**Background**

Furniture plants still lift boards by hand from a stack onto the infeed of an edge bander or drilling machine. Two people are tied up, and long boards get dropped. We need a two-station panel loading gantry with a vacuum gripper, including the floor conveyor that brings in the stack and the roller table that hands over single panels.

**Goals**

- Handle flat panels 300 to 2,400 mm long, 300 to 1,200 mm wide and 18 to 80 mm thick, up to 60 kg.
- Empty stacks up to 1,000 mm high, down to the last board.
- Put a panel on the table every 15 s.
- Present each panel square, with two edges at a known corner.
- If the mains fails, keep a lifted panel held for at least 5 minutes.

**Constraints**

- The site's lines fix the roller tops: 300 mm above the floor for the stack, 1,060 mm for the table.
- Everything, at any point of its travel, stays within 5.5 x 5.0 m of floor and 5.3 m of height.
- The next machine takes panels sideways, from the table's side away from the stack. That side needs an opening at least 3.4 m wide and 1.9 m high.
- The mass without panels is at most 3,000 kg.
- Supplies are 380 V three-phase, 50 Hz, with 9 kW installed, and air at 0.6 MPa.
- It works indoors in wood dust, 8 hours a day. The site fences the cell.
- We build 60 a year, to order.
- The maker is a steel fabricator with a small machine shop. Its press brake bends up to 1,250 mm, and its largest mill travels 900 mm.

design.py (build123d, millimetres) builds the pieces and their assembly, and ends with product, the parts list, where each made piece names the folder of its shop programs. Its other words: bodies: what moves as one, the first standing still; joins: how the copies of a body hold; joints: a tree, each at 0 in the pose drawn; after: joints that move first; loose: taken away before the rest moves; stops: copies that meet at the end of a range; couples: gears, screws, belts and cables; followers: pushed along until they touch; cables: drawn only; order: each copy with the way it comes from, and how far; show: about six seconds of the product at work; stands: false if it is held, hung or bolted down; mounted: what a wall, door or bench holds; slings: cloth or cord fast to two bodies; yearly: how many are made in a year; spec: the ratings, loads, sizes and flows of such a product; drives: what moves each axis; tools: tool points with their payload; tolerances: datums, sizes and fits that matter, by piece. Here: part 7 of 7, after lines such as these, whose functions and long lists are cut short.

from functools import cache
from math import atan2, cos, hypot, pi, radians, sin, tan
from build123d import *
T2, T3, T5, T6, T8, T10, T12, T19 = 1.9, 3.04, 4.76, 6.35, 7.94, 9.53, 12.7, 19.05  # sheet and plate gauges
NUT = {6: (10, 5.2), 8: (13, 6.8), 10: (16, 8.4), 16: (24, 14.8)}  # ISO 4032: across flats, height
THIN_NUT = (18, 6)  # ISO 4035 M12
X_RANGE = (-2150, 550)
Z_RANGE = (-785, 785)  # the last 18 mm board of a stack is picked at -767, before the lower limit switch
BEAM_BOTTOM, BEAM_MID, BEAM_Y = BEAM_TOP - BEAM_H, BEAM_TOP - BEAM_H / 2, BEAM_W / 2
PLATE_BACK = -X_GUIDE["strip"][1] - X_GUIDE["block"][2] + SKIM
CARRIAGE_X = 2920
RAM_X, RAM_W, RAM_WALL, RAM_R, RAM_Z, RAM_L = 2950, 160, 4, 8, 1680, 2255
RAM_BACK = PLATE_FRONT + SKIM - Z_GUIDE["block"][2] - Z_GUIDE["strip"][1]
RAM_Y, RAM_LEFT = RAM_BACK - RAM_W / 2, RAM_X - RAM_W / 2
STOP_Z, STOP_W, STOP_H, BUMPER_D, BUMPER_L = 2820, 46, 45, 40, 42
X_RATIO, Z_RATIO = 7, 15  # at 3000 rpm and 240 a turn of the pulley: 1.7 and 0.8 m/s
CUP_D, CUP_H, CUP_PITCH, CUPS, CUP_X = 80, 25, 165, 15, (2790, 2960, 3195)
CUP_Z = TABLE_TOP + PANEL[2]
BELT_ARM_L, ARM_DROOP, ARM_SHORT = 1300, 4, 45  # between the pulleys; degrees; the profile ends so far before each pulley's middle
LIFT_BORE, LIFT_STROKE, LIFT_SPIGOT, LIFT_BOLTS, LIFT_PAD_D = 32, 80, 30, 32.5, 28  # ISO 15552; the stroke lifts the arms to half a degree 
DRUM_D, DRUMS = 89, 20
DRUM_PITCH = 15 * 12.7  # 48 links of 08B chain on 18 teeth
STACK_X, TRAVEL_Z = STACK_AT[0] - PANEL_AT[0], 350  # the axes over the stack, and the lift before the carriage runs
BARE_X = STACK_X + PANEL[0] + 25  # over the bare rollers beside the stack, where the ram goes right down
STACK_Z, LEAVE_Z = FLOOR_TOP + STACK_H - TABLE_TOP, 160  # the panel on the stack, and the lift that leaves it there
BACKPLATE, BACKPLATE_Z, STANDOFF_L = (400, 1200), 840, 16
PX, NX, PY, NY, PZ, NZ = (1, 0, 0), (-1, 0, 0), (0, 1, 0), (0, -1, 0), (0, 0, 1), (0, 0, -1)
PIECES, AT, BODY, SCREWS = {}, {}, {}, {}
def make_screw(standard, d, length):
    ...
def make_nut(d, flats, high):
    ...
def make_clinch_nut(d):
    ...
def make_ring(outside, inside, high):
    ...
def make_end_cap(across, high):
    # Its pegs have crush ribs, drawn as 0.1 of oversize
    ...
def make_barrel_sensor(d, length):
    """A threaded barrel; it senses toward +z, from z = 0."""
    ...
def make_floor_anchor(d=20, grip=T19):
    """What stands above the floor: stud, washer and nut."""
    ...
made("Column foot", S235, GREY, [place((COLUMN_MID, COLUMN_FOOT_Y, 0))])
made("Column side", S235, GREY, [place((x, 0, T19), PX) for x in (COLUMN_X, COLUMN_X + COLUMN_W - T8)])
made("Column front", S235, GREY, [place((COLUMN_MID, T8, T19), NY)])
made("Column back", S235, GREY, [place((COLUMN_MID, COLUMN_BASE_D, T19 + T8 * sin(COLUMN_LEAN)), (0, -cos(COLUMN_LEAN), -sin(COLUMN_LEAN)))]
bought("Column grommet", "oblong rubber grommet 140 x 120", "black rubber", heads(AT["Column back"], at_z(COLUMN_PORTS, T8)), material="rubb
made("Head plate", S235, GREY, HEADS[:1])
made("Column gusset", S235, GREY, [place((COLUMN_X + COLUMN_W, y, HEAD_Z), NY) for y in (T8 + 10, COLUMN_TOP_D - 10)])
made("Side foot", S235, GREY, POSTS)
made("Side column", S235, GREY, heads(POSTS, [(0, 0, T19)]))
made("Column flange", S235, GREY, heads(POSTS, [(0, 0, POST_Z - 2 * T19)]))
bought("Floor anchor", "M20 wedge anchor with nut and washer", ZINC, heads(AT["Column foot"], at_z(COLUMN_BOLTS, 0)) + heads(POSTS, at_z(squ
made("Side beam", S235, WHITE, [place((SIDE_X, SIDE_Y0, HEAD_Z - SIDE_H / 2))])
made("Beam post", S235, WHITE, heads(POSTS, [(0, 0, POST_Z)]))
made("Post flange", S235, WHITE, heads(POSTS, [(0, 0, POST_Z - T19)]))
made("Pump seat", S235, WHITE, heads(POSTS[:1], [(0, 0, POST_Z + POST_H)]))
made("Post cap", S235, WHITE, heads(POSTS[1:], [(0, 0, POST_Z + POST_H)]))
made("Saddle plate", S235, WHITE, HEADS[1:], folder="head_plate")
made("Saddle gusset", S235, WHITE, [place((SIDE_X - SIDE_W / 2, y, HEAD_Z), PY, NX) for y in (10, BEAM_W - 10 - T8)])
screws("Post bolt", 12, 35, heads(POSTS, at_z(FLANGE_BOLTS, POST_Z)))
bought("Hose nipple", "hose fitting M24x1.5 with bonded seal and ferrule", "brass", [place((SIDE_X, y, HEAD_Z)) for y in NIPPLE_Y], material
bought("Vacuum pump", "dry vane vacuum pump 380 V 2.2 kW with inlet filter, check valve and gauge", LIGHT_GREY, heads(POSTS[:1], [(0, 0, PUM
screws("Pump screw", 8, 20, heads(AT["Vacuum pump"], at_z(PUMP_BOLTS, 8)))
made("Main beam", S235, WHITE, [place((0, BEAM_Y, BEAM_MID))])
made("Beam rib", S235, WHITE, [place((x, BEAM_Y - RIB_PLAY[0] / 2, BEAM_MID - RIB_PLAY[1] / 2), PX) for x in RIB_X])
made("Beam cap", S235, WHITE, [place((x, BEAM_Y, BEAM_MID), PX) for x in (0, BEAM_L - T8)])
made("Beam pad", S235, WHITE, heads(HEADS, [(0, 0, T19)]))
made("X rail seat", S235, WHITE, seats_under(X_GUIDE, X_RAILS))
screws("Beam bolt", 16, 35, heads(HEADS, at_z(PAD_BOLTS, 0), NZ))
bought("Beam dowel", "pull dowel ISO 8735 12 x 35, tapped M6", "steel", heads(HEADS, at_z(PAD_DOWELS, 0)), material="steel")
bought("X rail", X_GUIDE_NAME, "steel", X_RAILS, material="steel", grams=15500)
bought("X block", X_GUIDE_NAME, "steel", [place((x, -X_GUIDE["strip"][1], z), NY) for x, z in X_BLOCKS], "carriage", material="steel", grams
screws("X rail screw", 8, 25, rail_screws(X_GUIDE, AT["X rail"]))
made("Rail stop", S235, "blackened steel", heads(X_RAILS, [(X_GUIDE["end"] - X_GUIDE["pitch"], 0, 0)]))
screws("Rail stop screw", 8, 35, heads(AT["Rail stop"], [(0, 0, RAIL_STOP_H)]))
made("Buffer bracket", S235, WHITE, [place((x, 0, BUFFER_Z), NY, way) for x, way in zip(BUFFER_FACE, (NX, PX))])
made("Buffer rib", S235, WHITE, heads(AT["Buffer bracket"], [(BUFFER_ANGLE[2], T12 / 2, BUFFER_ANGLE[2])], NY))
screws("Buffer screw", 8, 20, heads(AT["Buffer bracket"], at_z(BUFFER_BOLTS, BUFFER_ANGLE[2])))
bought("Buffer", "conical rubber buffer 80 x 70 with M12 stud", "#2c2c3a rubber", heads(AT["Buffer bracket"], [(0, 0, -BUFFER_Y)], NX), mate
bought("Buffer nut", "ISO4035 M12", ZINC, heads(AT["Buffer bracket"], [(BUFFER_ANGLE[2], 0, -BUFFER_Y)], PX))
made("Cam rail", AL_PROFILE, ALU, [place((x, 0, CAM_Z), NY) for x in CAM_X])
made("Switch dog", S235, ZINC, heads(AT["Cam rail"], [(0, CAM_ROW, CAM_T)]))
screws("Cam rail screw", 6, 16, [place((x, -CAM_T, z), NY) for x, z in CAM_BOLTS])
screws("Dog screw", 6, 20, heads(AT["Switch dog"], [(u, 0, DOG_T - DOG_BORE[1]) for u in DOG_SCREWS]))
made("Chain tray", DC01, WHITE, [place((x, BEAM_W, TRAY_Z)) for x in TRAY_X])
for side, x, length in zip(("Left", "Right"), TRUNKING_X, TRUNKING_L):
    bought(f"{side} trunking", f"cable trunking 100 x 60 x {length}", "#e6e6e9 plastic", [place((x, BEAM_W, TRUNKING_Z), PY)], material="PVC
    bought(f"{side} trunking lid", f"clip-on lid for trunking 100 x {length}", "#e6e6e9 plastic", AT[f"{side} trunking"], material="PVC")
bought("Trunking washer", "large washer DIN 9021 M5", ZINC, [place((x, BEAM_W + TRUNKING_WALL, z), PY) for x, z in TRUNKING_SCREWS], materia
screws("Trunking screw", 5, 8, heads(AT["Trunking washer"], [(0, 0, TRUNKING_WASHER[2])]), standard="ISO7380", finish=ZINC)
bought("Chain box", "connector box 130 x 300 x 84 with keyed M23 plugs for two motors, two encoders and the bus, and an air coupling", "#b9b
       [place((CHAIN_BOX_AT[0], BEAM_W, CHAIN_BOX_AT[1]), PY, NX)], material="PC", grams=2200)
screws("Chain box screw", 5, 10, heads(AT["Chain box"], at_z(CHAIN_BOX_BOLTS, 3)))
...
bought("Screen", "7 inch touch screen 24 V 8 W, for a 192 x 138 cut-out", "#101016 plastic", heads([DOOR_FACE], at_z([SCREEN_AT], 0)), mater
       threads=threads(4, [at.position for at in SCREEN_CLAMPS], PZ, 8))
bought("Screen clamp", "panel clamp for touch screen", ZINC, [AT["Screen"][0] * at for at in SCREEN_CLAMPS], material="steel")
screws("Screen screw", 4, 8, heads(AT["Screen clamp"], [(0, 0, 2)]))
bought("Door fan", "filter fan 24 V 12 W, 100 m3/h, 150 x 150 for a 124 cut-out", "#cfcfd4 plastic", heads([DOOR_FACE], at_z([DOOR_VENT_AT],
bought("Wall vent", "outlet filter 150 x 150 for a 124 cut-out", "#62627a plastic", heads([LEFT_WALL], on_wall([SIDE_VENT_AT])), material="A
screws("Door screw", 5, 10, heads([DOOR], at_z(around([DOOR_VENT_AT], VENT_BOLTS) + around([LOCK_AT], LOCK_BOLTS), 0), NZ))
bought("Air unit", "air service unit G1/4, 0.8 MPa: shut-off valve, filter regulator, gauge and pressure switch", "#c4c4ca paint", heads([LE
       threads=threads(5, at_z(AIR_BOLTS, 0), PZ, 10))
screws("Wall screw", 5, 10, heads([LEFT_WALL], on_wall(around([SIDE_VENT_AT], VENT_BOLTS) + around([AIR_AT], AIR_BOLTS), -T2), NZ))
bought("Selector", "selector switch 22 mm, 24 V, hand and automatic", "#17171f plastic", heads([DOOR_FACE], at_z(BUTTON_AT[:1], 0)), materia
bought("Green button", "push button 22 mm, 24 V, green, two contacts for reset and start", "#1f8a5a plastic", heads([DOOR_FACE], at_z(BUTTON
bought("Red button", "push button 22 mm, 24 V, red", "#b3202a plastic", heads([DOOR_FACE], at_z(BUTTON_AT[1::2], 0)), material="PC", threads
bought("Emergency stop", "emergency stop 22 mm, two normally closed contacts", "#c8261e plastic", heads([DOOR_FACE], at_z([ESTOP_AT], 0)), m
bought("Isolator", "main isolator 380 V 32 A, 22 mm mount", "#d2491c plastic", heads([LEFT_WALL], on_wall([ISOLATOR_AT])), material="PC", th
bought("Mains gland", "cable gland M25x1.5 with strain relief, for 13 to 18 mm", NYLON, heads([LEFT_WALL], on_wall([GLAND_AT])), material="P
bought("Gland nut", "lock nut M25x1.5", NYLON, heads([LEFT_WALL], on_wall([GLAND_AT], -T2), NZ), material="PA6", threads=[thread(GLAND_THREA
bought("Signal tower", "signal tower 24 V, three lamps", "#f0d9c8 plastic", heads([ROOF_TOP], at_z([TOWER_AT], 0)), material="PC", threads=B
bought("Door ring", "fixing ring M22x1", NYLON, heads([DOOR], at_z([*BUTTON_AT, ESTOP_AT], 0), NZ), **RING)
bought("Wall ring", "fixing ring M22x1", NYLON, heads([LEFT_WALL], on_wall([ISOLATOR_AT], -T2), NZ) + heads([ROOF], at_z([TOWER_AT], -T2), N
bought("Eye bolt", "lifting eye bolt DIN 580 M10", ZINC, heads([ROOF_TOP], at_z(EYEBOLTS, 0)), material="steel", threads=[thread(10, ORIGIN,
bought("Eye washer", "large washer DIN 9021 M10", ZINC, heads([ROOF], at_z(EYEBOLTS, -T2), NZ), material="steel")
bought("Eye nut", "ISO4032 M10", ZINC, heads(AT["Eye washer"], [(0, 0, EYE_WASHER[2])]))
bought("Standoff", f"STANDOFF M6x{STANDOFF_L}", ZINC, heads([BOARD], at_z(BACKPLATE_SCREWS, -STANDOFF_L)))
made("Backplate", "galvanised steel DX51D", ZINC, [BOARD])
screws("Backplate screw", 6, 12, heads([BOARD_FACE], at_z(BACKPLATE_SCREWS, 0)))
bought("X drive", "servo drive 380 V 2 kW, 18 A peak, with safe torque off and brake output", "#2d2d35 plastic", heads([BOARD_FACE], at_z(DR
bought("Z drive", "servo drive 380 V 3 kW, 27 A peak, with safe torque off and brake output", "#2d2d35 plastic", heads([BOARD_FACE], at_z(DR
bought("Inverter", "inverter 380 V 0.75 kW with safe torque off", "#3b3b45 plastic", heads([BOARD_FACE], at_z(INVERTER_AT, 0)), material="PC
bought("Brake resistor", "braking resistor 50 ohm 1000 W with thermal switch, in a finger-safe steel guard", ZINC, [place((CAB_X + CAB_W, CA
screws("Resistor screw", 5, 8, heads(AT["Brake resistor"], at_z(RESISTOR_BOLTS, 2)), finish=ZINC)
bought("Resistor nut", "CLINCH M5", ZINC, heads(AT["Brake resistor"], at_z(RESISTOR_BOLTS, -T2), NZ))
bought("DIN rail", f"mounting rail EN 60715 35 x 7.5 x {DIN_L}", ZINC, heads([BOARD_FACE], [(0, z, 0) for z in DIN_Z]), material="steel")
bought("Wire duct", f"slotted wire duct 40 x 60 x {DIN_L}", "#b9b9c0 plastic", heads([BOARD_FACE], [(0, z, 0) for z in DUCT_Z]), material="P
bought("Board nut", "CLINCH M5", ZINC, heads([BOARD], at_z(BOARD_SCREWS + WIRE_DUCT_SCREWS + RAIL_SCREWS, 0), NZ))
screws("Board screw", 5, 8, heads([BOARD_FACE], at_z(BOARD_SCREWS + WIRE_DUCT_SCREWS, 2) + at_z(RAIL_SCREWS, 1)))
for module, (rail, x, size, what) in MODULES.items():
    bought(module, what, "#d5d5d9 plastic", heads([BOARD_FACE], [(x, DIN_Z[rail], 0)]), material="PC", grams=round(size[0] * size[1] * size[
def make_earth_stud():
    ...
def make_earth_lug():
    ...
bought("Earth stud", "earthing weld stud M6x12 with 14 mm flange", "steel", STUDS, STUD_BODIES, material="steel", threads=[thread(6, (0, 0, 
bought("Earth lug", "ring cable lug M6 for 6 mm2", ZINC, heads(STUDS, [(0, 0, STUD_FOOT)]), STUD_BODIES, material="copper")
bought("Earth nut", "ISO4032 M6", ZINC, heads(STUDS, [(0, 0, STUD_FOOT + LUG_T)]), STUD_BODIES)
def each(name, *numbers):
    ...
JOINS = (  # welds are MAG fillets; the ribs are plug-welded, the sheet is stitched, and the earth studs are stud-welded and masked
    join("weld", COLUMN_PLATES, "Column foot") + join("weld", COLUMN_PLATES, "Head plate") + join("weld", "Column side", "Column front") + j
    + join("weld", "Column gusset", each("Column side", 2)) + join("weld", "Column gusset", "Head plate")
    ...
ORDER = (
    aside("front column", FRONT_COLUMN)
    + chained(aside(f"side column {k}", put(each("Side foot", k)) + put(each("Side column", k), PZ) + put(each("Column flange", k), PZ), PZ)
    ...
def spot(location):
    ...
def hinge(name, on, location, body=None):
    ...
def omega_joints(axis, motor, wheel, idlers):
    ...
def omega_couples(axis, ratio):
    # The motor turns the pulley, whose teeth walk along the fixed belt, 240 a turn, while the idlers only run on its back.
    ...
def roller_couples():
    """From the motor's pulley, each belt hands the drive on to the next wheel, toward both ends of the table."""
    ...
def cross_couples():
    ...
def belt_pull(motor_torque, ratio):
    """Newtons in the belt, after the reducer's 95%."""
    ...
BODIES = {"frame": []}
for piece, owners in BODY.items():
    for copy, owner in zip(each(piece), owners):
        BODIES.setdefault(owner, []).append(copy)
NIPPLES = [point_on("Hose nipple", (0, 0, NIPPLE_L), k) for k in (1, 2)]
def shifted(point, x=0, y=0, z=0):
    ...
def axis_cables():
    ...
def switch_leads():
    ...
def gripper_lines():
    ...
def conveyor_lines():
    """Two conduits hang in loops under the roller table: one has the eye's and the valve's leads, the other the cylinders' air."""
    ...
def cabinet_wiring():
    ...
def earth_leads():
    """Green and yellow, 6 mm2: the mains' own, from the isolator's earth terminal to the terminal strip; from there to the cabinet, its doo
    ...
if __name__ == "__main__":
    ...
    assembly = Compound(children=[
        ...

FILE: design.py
        *[at * make_lift_bracket() for at in AT["Lift bracket"]],  # Lift bracket
        *[at * make_screw(*SCREWS["Lift bracket screw"]) for at in AT["Lift bracket screw"]],  # Lift bracket screw
        *[at * make_lift_cylinder() for at in AT["Lift cylinder"]],  # Lift cylinder
        *[at * make_lift_rod() for at in AT["Lift rod"]],  # Lift rod
        *[at * make_screw(*SCREWS["Lift cylinder screw"]) for at in AT["Lift cylinder screw"]],  # Lift cylinder screw
        AT["Lift valve"][0] * make_lift_valve(),  # Lift valve-1
        *[at * make_screw(*SCREWS["Lift valve screw"]) for at in AT["Lift valve screw"]],  # Lift valve screw
        *[at * make_valve_fitting() for at in AT["Valve fitting"]],  # Valve fitting
        AT["Fence"][0] * make_fence(),  # Fence-1
        *[at * make_fence_arm() for at in AT["Fence arm"]],  # Fence arm
        *[at * make_screw(*SCREWS["Fence arm screw"]) for at in AT["Fence arm screw"]],  # Fence arm screw
        *[at * make_large_washer() for at in AT["Fence washer"]],  # Fence washer
        *[at * make_screw(*SCREWS["Fence screw"]) for at in AT["Fence screw"]],  # Fence screw
        *[at * make_stop_post() for at in AT["Stop post"]],  # Stop post
        *[at * make_large_washer() for at in AT["Stop post washer"]],  # Stop post washer
        *[at * make_screw(*SCREWS["Stop post screw"]) for at in AT["Stop post screw"]],  # Stop post screw
        AT["Stop ledge"][0] * make_stop_ledge(),  # Stop ledge-1
        *[at * make_large_washer() for at in AT["Ledge washer"]],  # Ledge washer
        AT["Stop bar"][0] * make_stop_bar(),  # Stop bar-1
        *[at * make_end_cap(1, 1) for at in AT["Stop bar cap"]],  # Stop bar cap
        *[at * make_large_washer() for at in AT["Stop bar washer"]],  # Stop bar washer
        *[at * make_screw(*SCREWS["Stop bar screw"]) for at in AT["Stop bar screw"]],  # Stop bar screw
        AT["Eye arm"][0] * make_eye_arm(),  # Eye arm-1
        *[at * make_screw(*SCREWS["Eye arm screw"]) for at in AT["Eye arm screw"]],  # Eye arm screw
        AT["Table eye"][0] * make_barrel_sensor(12, 65),  # Table eye-1
        AT["Table eye nut"][0] * make_nut(12, *THIN_NUT),  # Table eye nut-1
        AT["Drive channel"][0] * make_drive_channel(),  # Drive channel-1
        AT["Idle channel"][0] * make_idle_channel(),  # Idle channel-1
        *[at * make_sleeper() for at in AT["Sleeper"]],  # Sleeper
        *[at * make_sleeper_end() for at in AT["Sleeper end"]],  # Sleeper end
        *[at * make_screw(*SCREWS["Sleeper bolt"]) for at in AT["Sleeper bolt"]],  # Sleeper bolt
        *[at * make_foot_lug() for at in AT["Foot lug"]],  # Foot lug
        *[at * make_foot_gusset() for at in AT["Foot gusset"]],  # Foot gusset
        AT["Chain floor"][0] * make_chain_floor(),  # Chain floor-1
        AT["Chain skirt"][0] * make_chain_skirt(),  # Chain skirt-1
        AT["Motor plate"][0] * make_motor_plate(),  # Motor plate-1
        AT["Motor stay"][0] * make_motor_stay(),  # Motor stay-1
        *[at * make_levelling_foot() for at in AT["Levelling foot"]],  # Levelling foot
        *[at * make_nut(16, *NUT[16]) for at in AT["Foot nut"]],  # Foot nut
        *[at * make_floor_axle() for at in AT["Floor axle"]],  # Floor axle
        *[at * make_floor_roller() for at in AT["Floor roller"]],  # Floor roller
        *[at * make_idle_floor_roller() for at in AT["Idle floor roller"]],  # Idle floor roller
        *[at * make_screw(*SCREWS["Axle screw"]) for at in AT["Axle screw"]],  # Axle screw
        *[at * make_roller_chain(DRUM_PITCH) for at in AT["Roller chain"]],  # Roller chain
        AT["Motor chain"][0] * make_roller_chain(hypot(*MOTOR_CHAIN)),  # Motor chain-1
        AT["Floor gearmotor"][0] * make_floor_gearmotor(),  # Floor gearmotor-1
        AT["Floor motor shaft"][0] * make_floor_motor_shaft(),  # Floor motor shaft-1
        *[at * make_screw(*SCREWS["Floor motor screw"]) for at in AT["Floor motor screw"]],  # Floor motor screw
        *[at * make_large_washer() for at in AT["Floor motor washer"]],  # Floor motor washer
        *[at * make_nut(8, *NUT[8]) for at in AT["Floor motor nut"]],  # Floor motor nut
        AT["Front guard"][0] * make_front_guard(),  # Front guard-1
        AT["Guard"][0] * make_guard(),  # Guard-1
        AT["Rear guard"][0] * make_rear_guard(),  # Rear guard-1
        *[at * make_screw(*SCREWS["Guard screw"]) for at in AT["Guard screw"]],  # Guard screw
        AT["Eye bracket"][0] * make_eye_bracket(),  # Eye bracket-1
        AT["Far eye bracket"][0] * make_far_eye_bracket(),  # Far eye bracket-1
        *[at * make_screw(*SCREWS["Eye bracket screw"]) for at in AT["Eye bracket screw"]],  # Eye bracket screw
        *[at * make_barrel_sensor(12, 45) for at in AT["Floor eye"]],  # Floor eye
        *[at * make_nut(12, *THIN_NUT) for at in AT["Floor eye nut"]],  # Floor eye nut
        AT["Stack"][0] * make_stack(),  # Stack-1
        *[at * make_plinth_side() for at in AT["Plinth side"]],  # Plinth side
        *[at * make_plinth_trim() for at in AT["Plinth trim"]],  # Plinth trim
        *[at * make_floor_anchor(12, T3) for at in AT["Plinth anchor"]],  # Plinth anchor
        *[at * make_screw(*SCREWS["Trim screw"]) for at in AT["Trim screw"]],  # Trim screw
        *[at * make_clinch_nut(5) for at in AT["Trim nut"]],  # Trim nut
        AT["Cabinet shell"][0] * make_cabinet_shell(),  # Cabinet shell-1
        AT["Left wall"][0] * make_left_wall(),  # Left wall-1
        AT["Right wall"][0] * make_right_wall(),  # Right wall-1
        AT["Door frame"][0] * make_door_frame(),  # Door frame-1
        AT["Roof cap"][0] * make_roof_cap(),  # Roof cap-1
        AT["Cable grommet"][0] * make_cable_entry(),  # Cable grommet-1
        *[at * make_screw(*SCREWS["Entry screw"]) for at in AT["Entry screw"]],  # Entry screw
        *[at * make_screw(*SCREWS["Plinth bolt"]) for at in AT["Plinth bolt"]],  # Plinth bolt
        *[at * make_clinch_nut(6) for at in AT["Plinth nut"]],  # Plinth nut
        AT["Door"][0] * make_door(),  # Door-1
        *[at * make_door_stiffener() for at in AT["Door stiffener"]],  # Door stiffener
        AT["Door seal"][0] * make_door_seal(),  # Door seal-1
        *[at * make_door_hinge() for at in AT["Door hinge"]],  # Door hinge
        *[at * make_screw(*SCREWS["Hinge wall screw"]) for at in AT["Hinge wall screw"]],  # Hinge wall screw
        *[at * make_clinch_nut(5) for at in AT["Hinge nut"]],  # Hinge nut
        AT["Door lock"][0] * make_door_lock(),  # Door lock-1
        AT["Lock cam"][0] * make_lock_cam(),  # Lock cam-1
        AT["Cam screw"][0] * make_screw(*SCREWS["Cam screw"]),  # Cam screw-1
        AT["Lock keeper"][0] * make_lock_keeper(),  # Lock keeper-1
        AT["Screen"][0] * make_screen(),  # Screen-1
        *[at * make_screen_clamp() for at in AT["Screen clamp"]],  # Screen clamp
        *[at * make_screw(*SCREWS["Screen screw"]) for at in AT["Screen screw"]],  # Screen screw
        AT["Door fan"][0] * make_filter_fan(),  # Door fan-1
        AT["Wall vent"][0] * make_filter_fan(),  # Wall vent-1
        *[at * make_screw(*SCREWS["Door screw"]) for at in AT["Door screw"]],  # Door screw
        AT["Air unit"][0] * make_air_unit(),  # Air unit-1
        *[at * make_screw(*SCREWS["Wall screw"]) for at in AT["Wall screw"]],  # Wall screw
        AT["Selector"][0] * make_selector(),  # Selector-1
        AT["Green button"][0] * make_button(),  # Green button-1
        *[at * make_button() for at in AT["Red button"]],  # Red button
        AT["Emergency stop"][0] * make_emergency_stop(),  # Emergency stop-1
        AT["Isolator"][0] * make_isolator(),  # Isolator-1
        AT["Mains gland"][0] * make_gland(),  # Mains gland-1
        AT["Gland nut"][0] * make_nut(GLAND_THREAD, 32, 7),  # Gland nut-1
        AT["Signal tower"][0] * make_signal_tower(),  # Signal tower-1
        *[at * make_nut(22, 28, 7) for at in AT["Door ring"]],  # Door ring
        *[at * make_nut(22, 28, 7) for at in AT["Wall ring"]],  # Wall ring
        *[at * make_eye_bolt() for at in AT["Eye bolt"]],  # Eye bolt
        *[at * make_ring(*EYE_WASHER) for at in AT["Eye washer"]],  # Eye washer
        *[at * make_nut(10, *NUT[10]) for at in AT["Eye nut"]],  # Eye nut
        *[at * make_ring(STANDOFF_D, 6, STANDOFF_L) for at in AT["Standoff"]],  # Standoff
        AT["Backplate"][0] * make_backplate(),  # Backplate-1
        *[at * make_screw(*SCREWS["Backplate screw"]) for at in AT["Backplate screw"]],  # Backplate screw
        AT["X drive"][0] * make_power_unit(*DRIVE_SIZE),  # X drive-1
        AT["Z drive"][0] * make_power_unit(*DRIVE_SIZE),  # Z drive-1
        *[at * make_power_unit(*INVERTER_SIZE) for at in AT["Inverter"]],  # Inverter
        AT["Brake resistor"][0] * make_brake_resistor(),  # Brake resistor-1
        *[at * make_screw(*SCREWS["Resistor screw"]) for at in AT["Resistor screw"]],  # Resistor screw
        *[at * make_clinch_nut(5) for at in AT["Resistor nut"]],  # Resistor nut
        *[at * make_din_rail() for at in AT["DIN rail"]],  # DIN rail
        *[at * make_wire_duct() for at in AT["Wire duct"]],  # Wire duct
        *[at * make_clinch_nut(5) for at in AT["Board nut"]],  # Board nut
        *[at * make_screw(*SCREWS["Board screw"]) for at in AT["Board screw"]],  # Board screw
        AT["PLC"][0] * make_rail_module(*MODULES["PLC"][2]),  # PLC-1
        AT["Safety relay"][0] * make_rail_module(*MODULES["Safety relay"][2]),  # Safety relay-1
        AT["Power supply"][0] * make_rail_module(*MODULES["Power supply"][2]),  # Power supply-1
        AT["Breakers"][0] * make_rail_module(*MODULES["Breakers"][2]),  # Breakers-1

        AT["Contactor"][0] * make_rail_module(*MODULES["Contactor"][2]),  # Contactor-1
        AT["Branch breakers"][0] * make_rail_module(*MODULES["Branch breakers"][2]),  # Branch breakers-1
        AT["Pump starter"][0] * make_rail_module(*MODULES["Pump starter"][2]),  # Pump starter-1
        AT["Terminals"][0] * make_rail_module(*MODULES["Terminals"][2]),  # Terminals-1
        *[at * make_earth_stud() for at in AT["Earth stud"]],  # Earth stud
        *[at * make_earth_lug() for at in AT["Earth lug"]],  # Earth lug
        *[at * make_nut(6, *NUT[6]) for at in AT["Earth nut"]],  # Earth nut
    ])

product = {
    "name": "Two-station panel loading gantry with vacuum gripper",
    "yearly": 60,
    "pieces": PIECES,
    "bodies": BODIES,
    "joins": JOINS,
    "tolerances": {"together": [["Ram stop", "Carriage plate"], ["Beam pad", "Head plate"], ["Beam pad", "Saddle plate"]]},
    "joints": [
        {"name": "X", "type": "slide", "on": "frame", "moves": "carriage", "at": [CARRIAGE_X, PLATE_BACK, BEAM_MID], "axis": PX, "range": X_RANGE, "after": {"Z": TRAVEL_Z}},
        {"name": "Z", "type": "slide", "on": "carriage", "moves": "ram", "at": [RAM_X, RAM_BACK, STOP_Z], "axis": PZ, "range": Z_RANGE, "after": {"X": BARE_X}},
        {"name": "release", "type": "slide", "on": "ram", "moves": "panel", "at": [CUP_X[0], RAM_Y, CUP_Z], "axis": NZ, "range": (0, LEAVE_Z), "loose": True, "after": {"Z": Z_RANGE[1]}},
        *omega_joints("X", X_MOTOR, X_WHEEL, X_IDLERS),
        *omega_joints("Z", Z_MOTOR, Z_WHEEL, Z_IDLERS),
        hinge("table drive", "frame", AT["Table motor shaft"][0], "table motor"),
        *(hinge(name, "frame", at) for name, at in zip(TABLE_ROLLERS + BRIDGES, AT["Table roller"] + AT["Bridge pulley"])),
        hinge("cross drive", "frame", AT["Belt pulley"][-1], "cross motor"),
        hinge("side shaft", "frame", AT["Belt pulley"][0]),
        # One valve works all four cylinders, so they rise together
        *({"name": name, "type": "slide", "on": "frame", "moves": name, "at": spot(at), "axis": PZ, "range": (0, LIFT_STROKE), "after": {"Z": TRAVEL_Z} | {lift: LIFT_STROKE for lift in LIFTS[:1] if lift != name}}
          for name, at in zip(LIFTS, AT["Lift rod"])),
        hinge("belt arms", "frame", ARMS[0]) | {"range": (0, ARM_DROOP + 0.6)},
        *(hinge(name, "belt arms", at) for name, at in zip(TAILS, AT["Tail pulley"])),
        hinge("floor drive", "frame", AT["Floor motor shaft"][0], "floor motor"),
        *(hinge(name, "frame", at) for name, at in zip(FLOOR_ROLLERS, AT["Floor roller"])),
    ],
    "couples": [
        *omega_couples("X", X_RATIO),
        *omega_couples("Z", Z_RATIO),
        *roller_couples(),
        *cross_couples(),
        {"follows": FLOOR_ROLLERS[-1], "drive": "floor drive", "between": [f"Floor roller-{DRUMS}", "Floor motor shaft-1"], "belt": "Motor chain-1"},
        *({"follows": FLOOR_ROLLERS[k - 1], "drive": FLOOR_ROLLERS[k], "between": [f"Floor roller-{k}", f"Floor roller-{k + 1}"], "belt": f"Roller chain-{k}"} for k in range(DRUMS - 1, 0, -1)),
    ],
    "followers": [{"joint": "belt arms", "between": ["Lift bar-1", "Lift rod-1"], "toward": -1}],
    "stops": [
        *({"joint": name, "at": at, "between": [f"Lift rod-{k}", f"Lift cylinder-{k}"]} for k, name in enumerate(LIFTS, 1) for at in (0, LIFT_STROKE)),
        *({"joint": "X", "at": at, "between": [f"Striker-{k}", f"Buffer-{k}"]} for k, at in enumerate(X_RANGE, 1)),
        {"joint": "Z", "at": Z_RANGE[0], "between": ["Ram catch-2", "Bumper-2"]},
        {"joint": "Z", "at": Z_RANGE[1], "between": ["Ram catch-1", "Bumper-1"]},
    ],
    # The Z drive's torque limit is set to 4400 N, what the twelve teeth in mesh bear; with the pretension, that stays under the cords' 8 kN.
    "drives": [
        {"joint": "X", "by": ["X motor-1", "X motor shaft-1"], "rated": belt_pull(6.4, X_RATIO), "peak": belt_pull(19, X_RATIO), "speed": 1700, "brake": True},
        {"joint": "Z", "by": ["Z motor-1", "Z motor shaft-1"], "rated": belt_pull(9.5, Z_RATIO), "peak": belt_pull(19, Z_RATIO), "speed": 800, "brake": True},
        {"joint": "table drive", "by": ["Table gearmotor-1", "Table motor shaft-1"], "rated": 16, "peak": 24, "speed": 1200},
        {"joint": "cross drive", "by": ["Cross gearmotor-1", "Cross motor shaft-1"], "rated": 16, "peak": 24, "speed": 600},
        *({"joint": name, "by": [f"Lift cylinder-{k}", f"Lift rod-{k}"], "rated": 430, "peak": 480, "speed": 150} for k, name in enumerate(LIFTS, 1)),  # at 0.6 MPa
        {"joint": "floor drive", "by": ["Floor gearmotor-1", "Floor motor shaft-1"], "rated": 150, "peak": 225, "speed": 258},
    ],
    "tools": [{"on": f"Cup-{CUPS + FRONT_CUPS}", "at": [CUP_X[1], RAM_Y, CUP_Z], "payload_kg": 60}],
    "slings": [["X chain-1", "frame", "carriage"], ["Z chain-1", "carriage", "ram"]],
    # Mains, 3 x 380 V 32 A: gland, isolator and main breaker (5 x 6 mm2), its earth to the terminal strip. It feeds the pump starter (5 A), the 24 V supply and the safety contactor.
    # Drive rail, 380 V, 14 A at full power, from the contactor through the branch breakers: X drive (18 A peak to its motor), Z drive (27 A) and three inverters (3.5 A).
    # The drives share their DC link and the braking resistor (240 W at most). Its cable, 5 x 1 mm2, also brings its earth and takes its thermal switch to the Z drive, which stops both.
    # Control rail, 24 V 10 A from the supply through its breaker: PLC, safety relay, screen, buttons, tower, door fan, both brakes (0.9 A each), motor fans, valves and sensors.
    # The emergency stop opens both channels of the safety relay (stop category 1): its instant contact has the PLC ramp all drives down, and 0.6 s later it drops their torque,
    # the contactor and both brakes. The brakes also close when the mains fails. The pump runs on, and only the green button resets the relay.
    # The site fences the cell, and wires its gate to the relay at the terminal strip, in series with the emergency stop.
    # Each motor with its brake and fan: its drive, 4 x 2.5 + 4 x 1 mm2. Each encoder: its drive, a shielded cable. All four plug in at the chain box and run in the X chain.
    # Limit and slow-down switches: inputs of the carriage box. Zone valves, blow-off valve, the five zones' vacuum switches and the panel probe: the gripper box.
    # Both boxes are nodes on the PLC's bus cable, which brings their 24 V and earth. X runs only while each zone in use has its vacuum and the probe is pressed.
    # Pump: its starter, 4 x 1.5 mm2. Roller, cross feed and floor motors: an inverter each, 4 x 1.5 mm2, pressure switch and the lift valve: the PLC, by the terminal strip.
    # The rollers run a panel to the stop bar and stand; the arms then rise, the belts square it against the fence, and the arms sink again.
    "cables": axis_cables() + switch_leads() + gripper_lines() + conveyor_lines() + cabinet_wiring() + earth_leads(),
    "order": ORDER,
    "show": [
        {"move": {"Z": TRAVEL_Z, "floor drive": 180}, "seconds": 1.2},
        {"move": {"X": STACK_X, "table drive": 720}, "seconds": 2.4},
        {"move": {"Z": STACK_Z} | dict.fromkeys(LIFTS, LIFT_STROKE), "seconds": 1.4},
        {"move": {"Z": STACK_Z + LEAVE_Z, "release": LEAVE_Z, "cross drive": 360}, "seconds": 1},
    ],
    # The gantry and the cabinet are anchored; the table and the floor conveyor stand on their own feet
    "stands": False,
    "mounted": each("Column foot") + each("Side foot") + each("Floor anchor") + each("Plinth anchor"),
    "spec": {"grams": 2800000, "volts": 380, "watts": 9000, "flows": [{"of": "air", "bar": 0.8, "in": shifted(NIPPLES[1], z=-3), "out": shifted(NIPPLES[0], z=-3), "bore": 16}]},
}
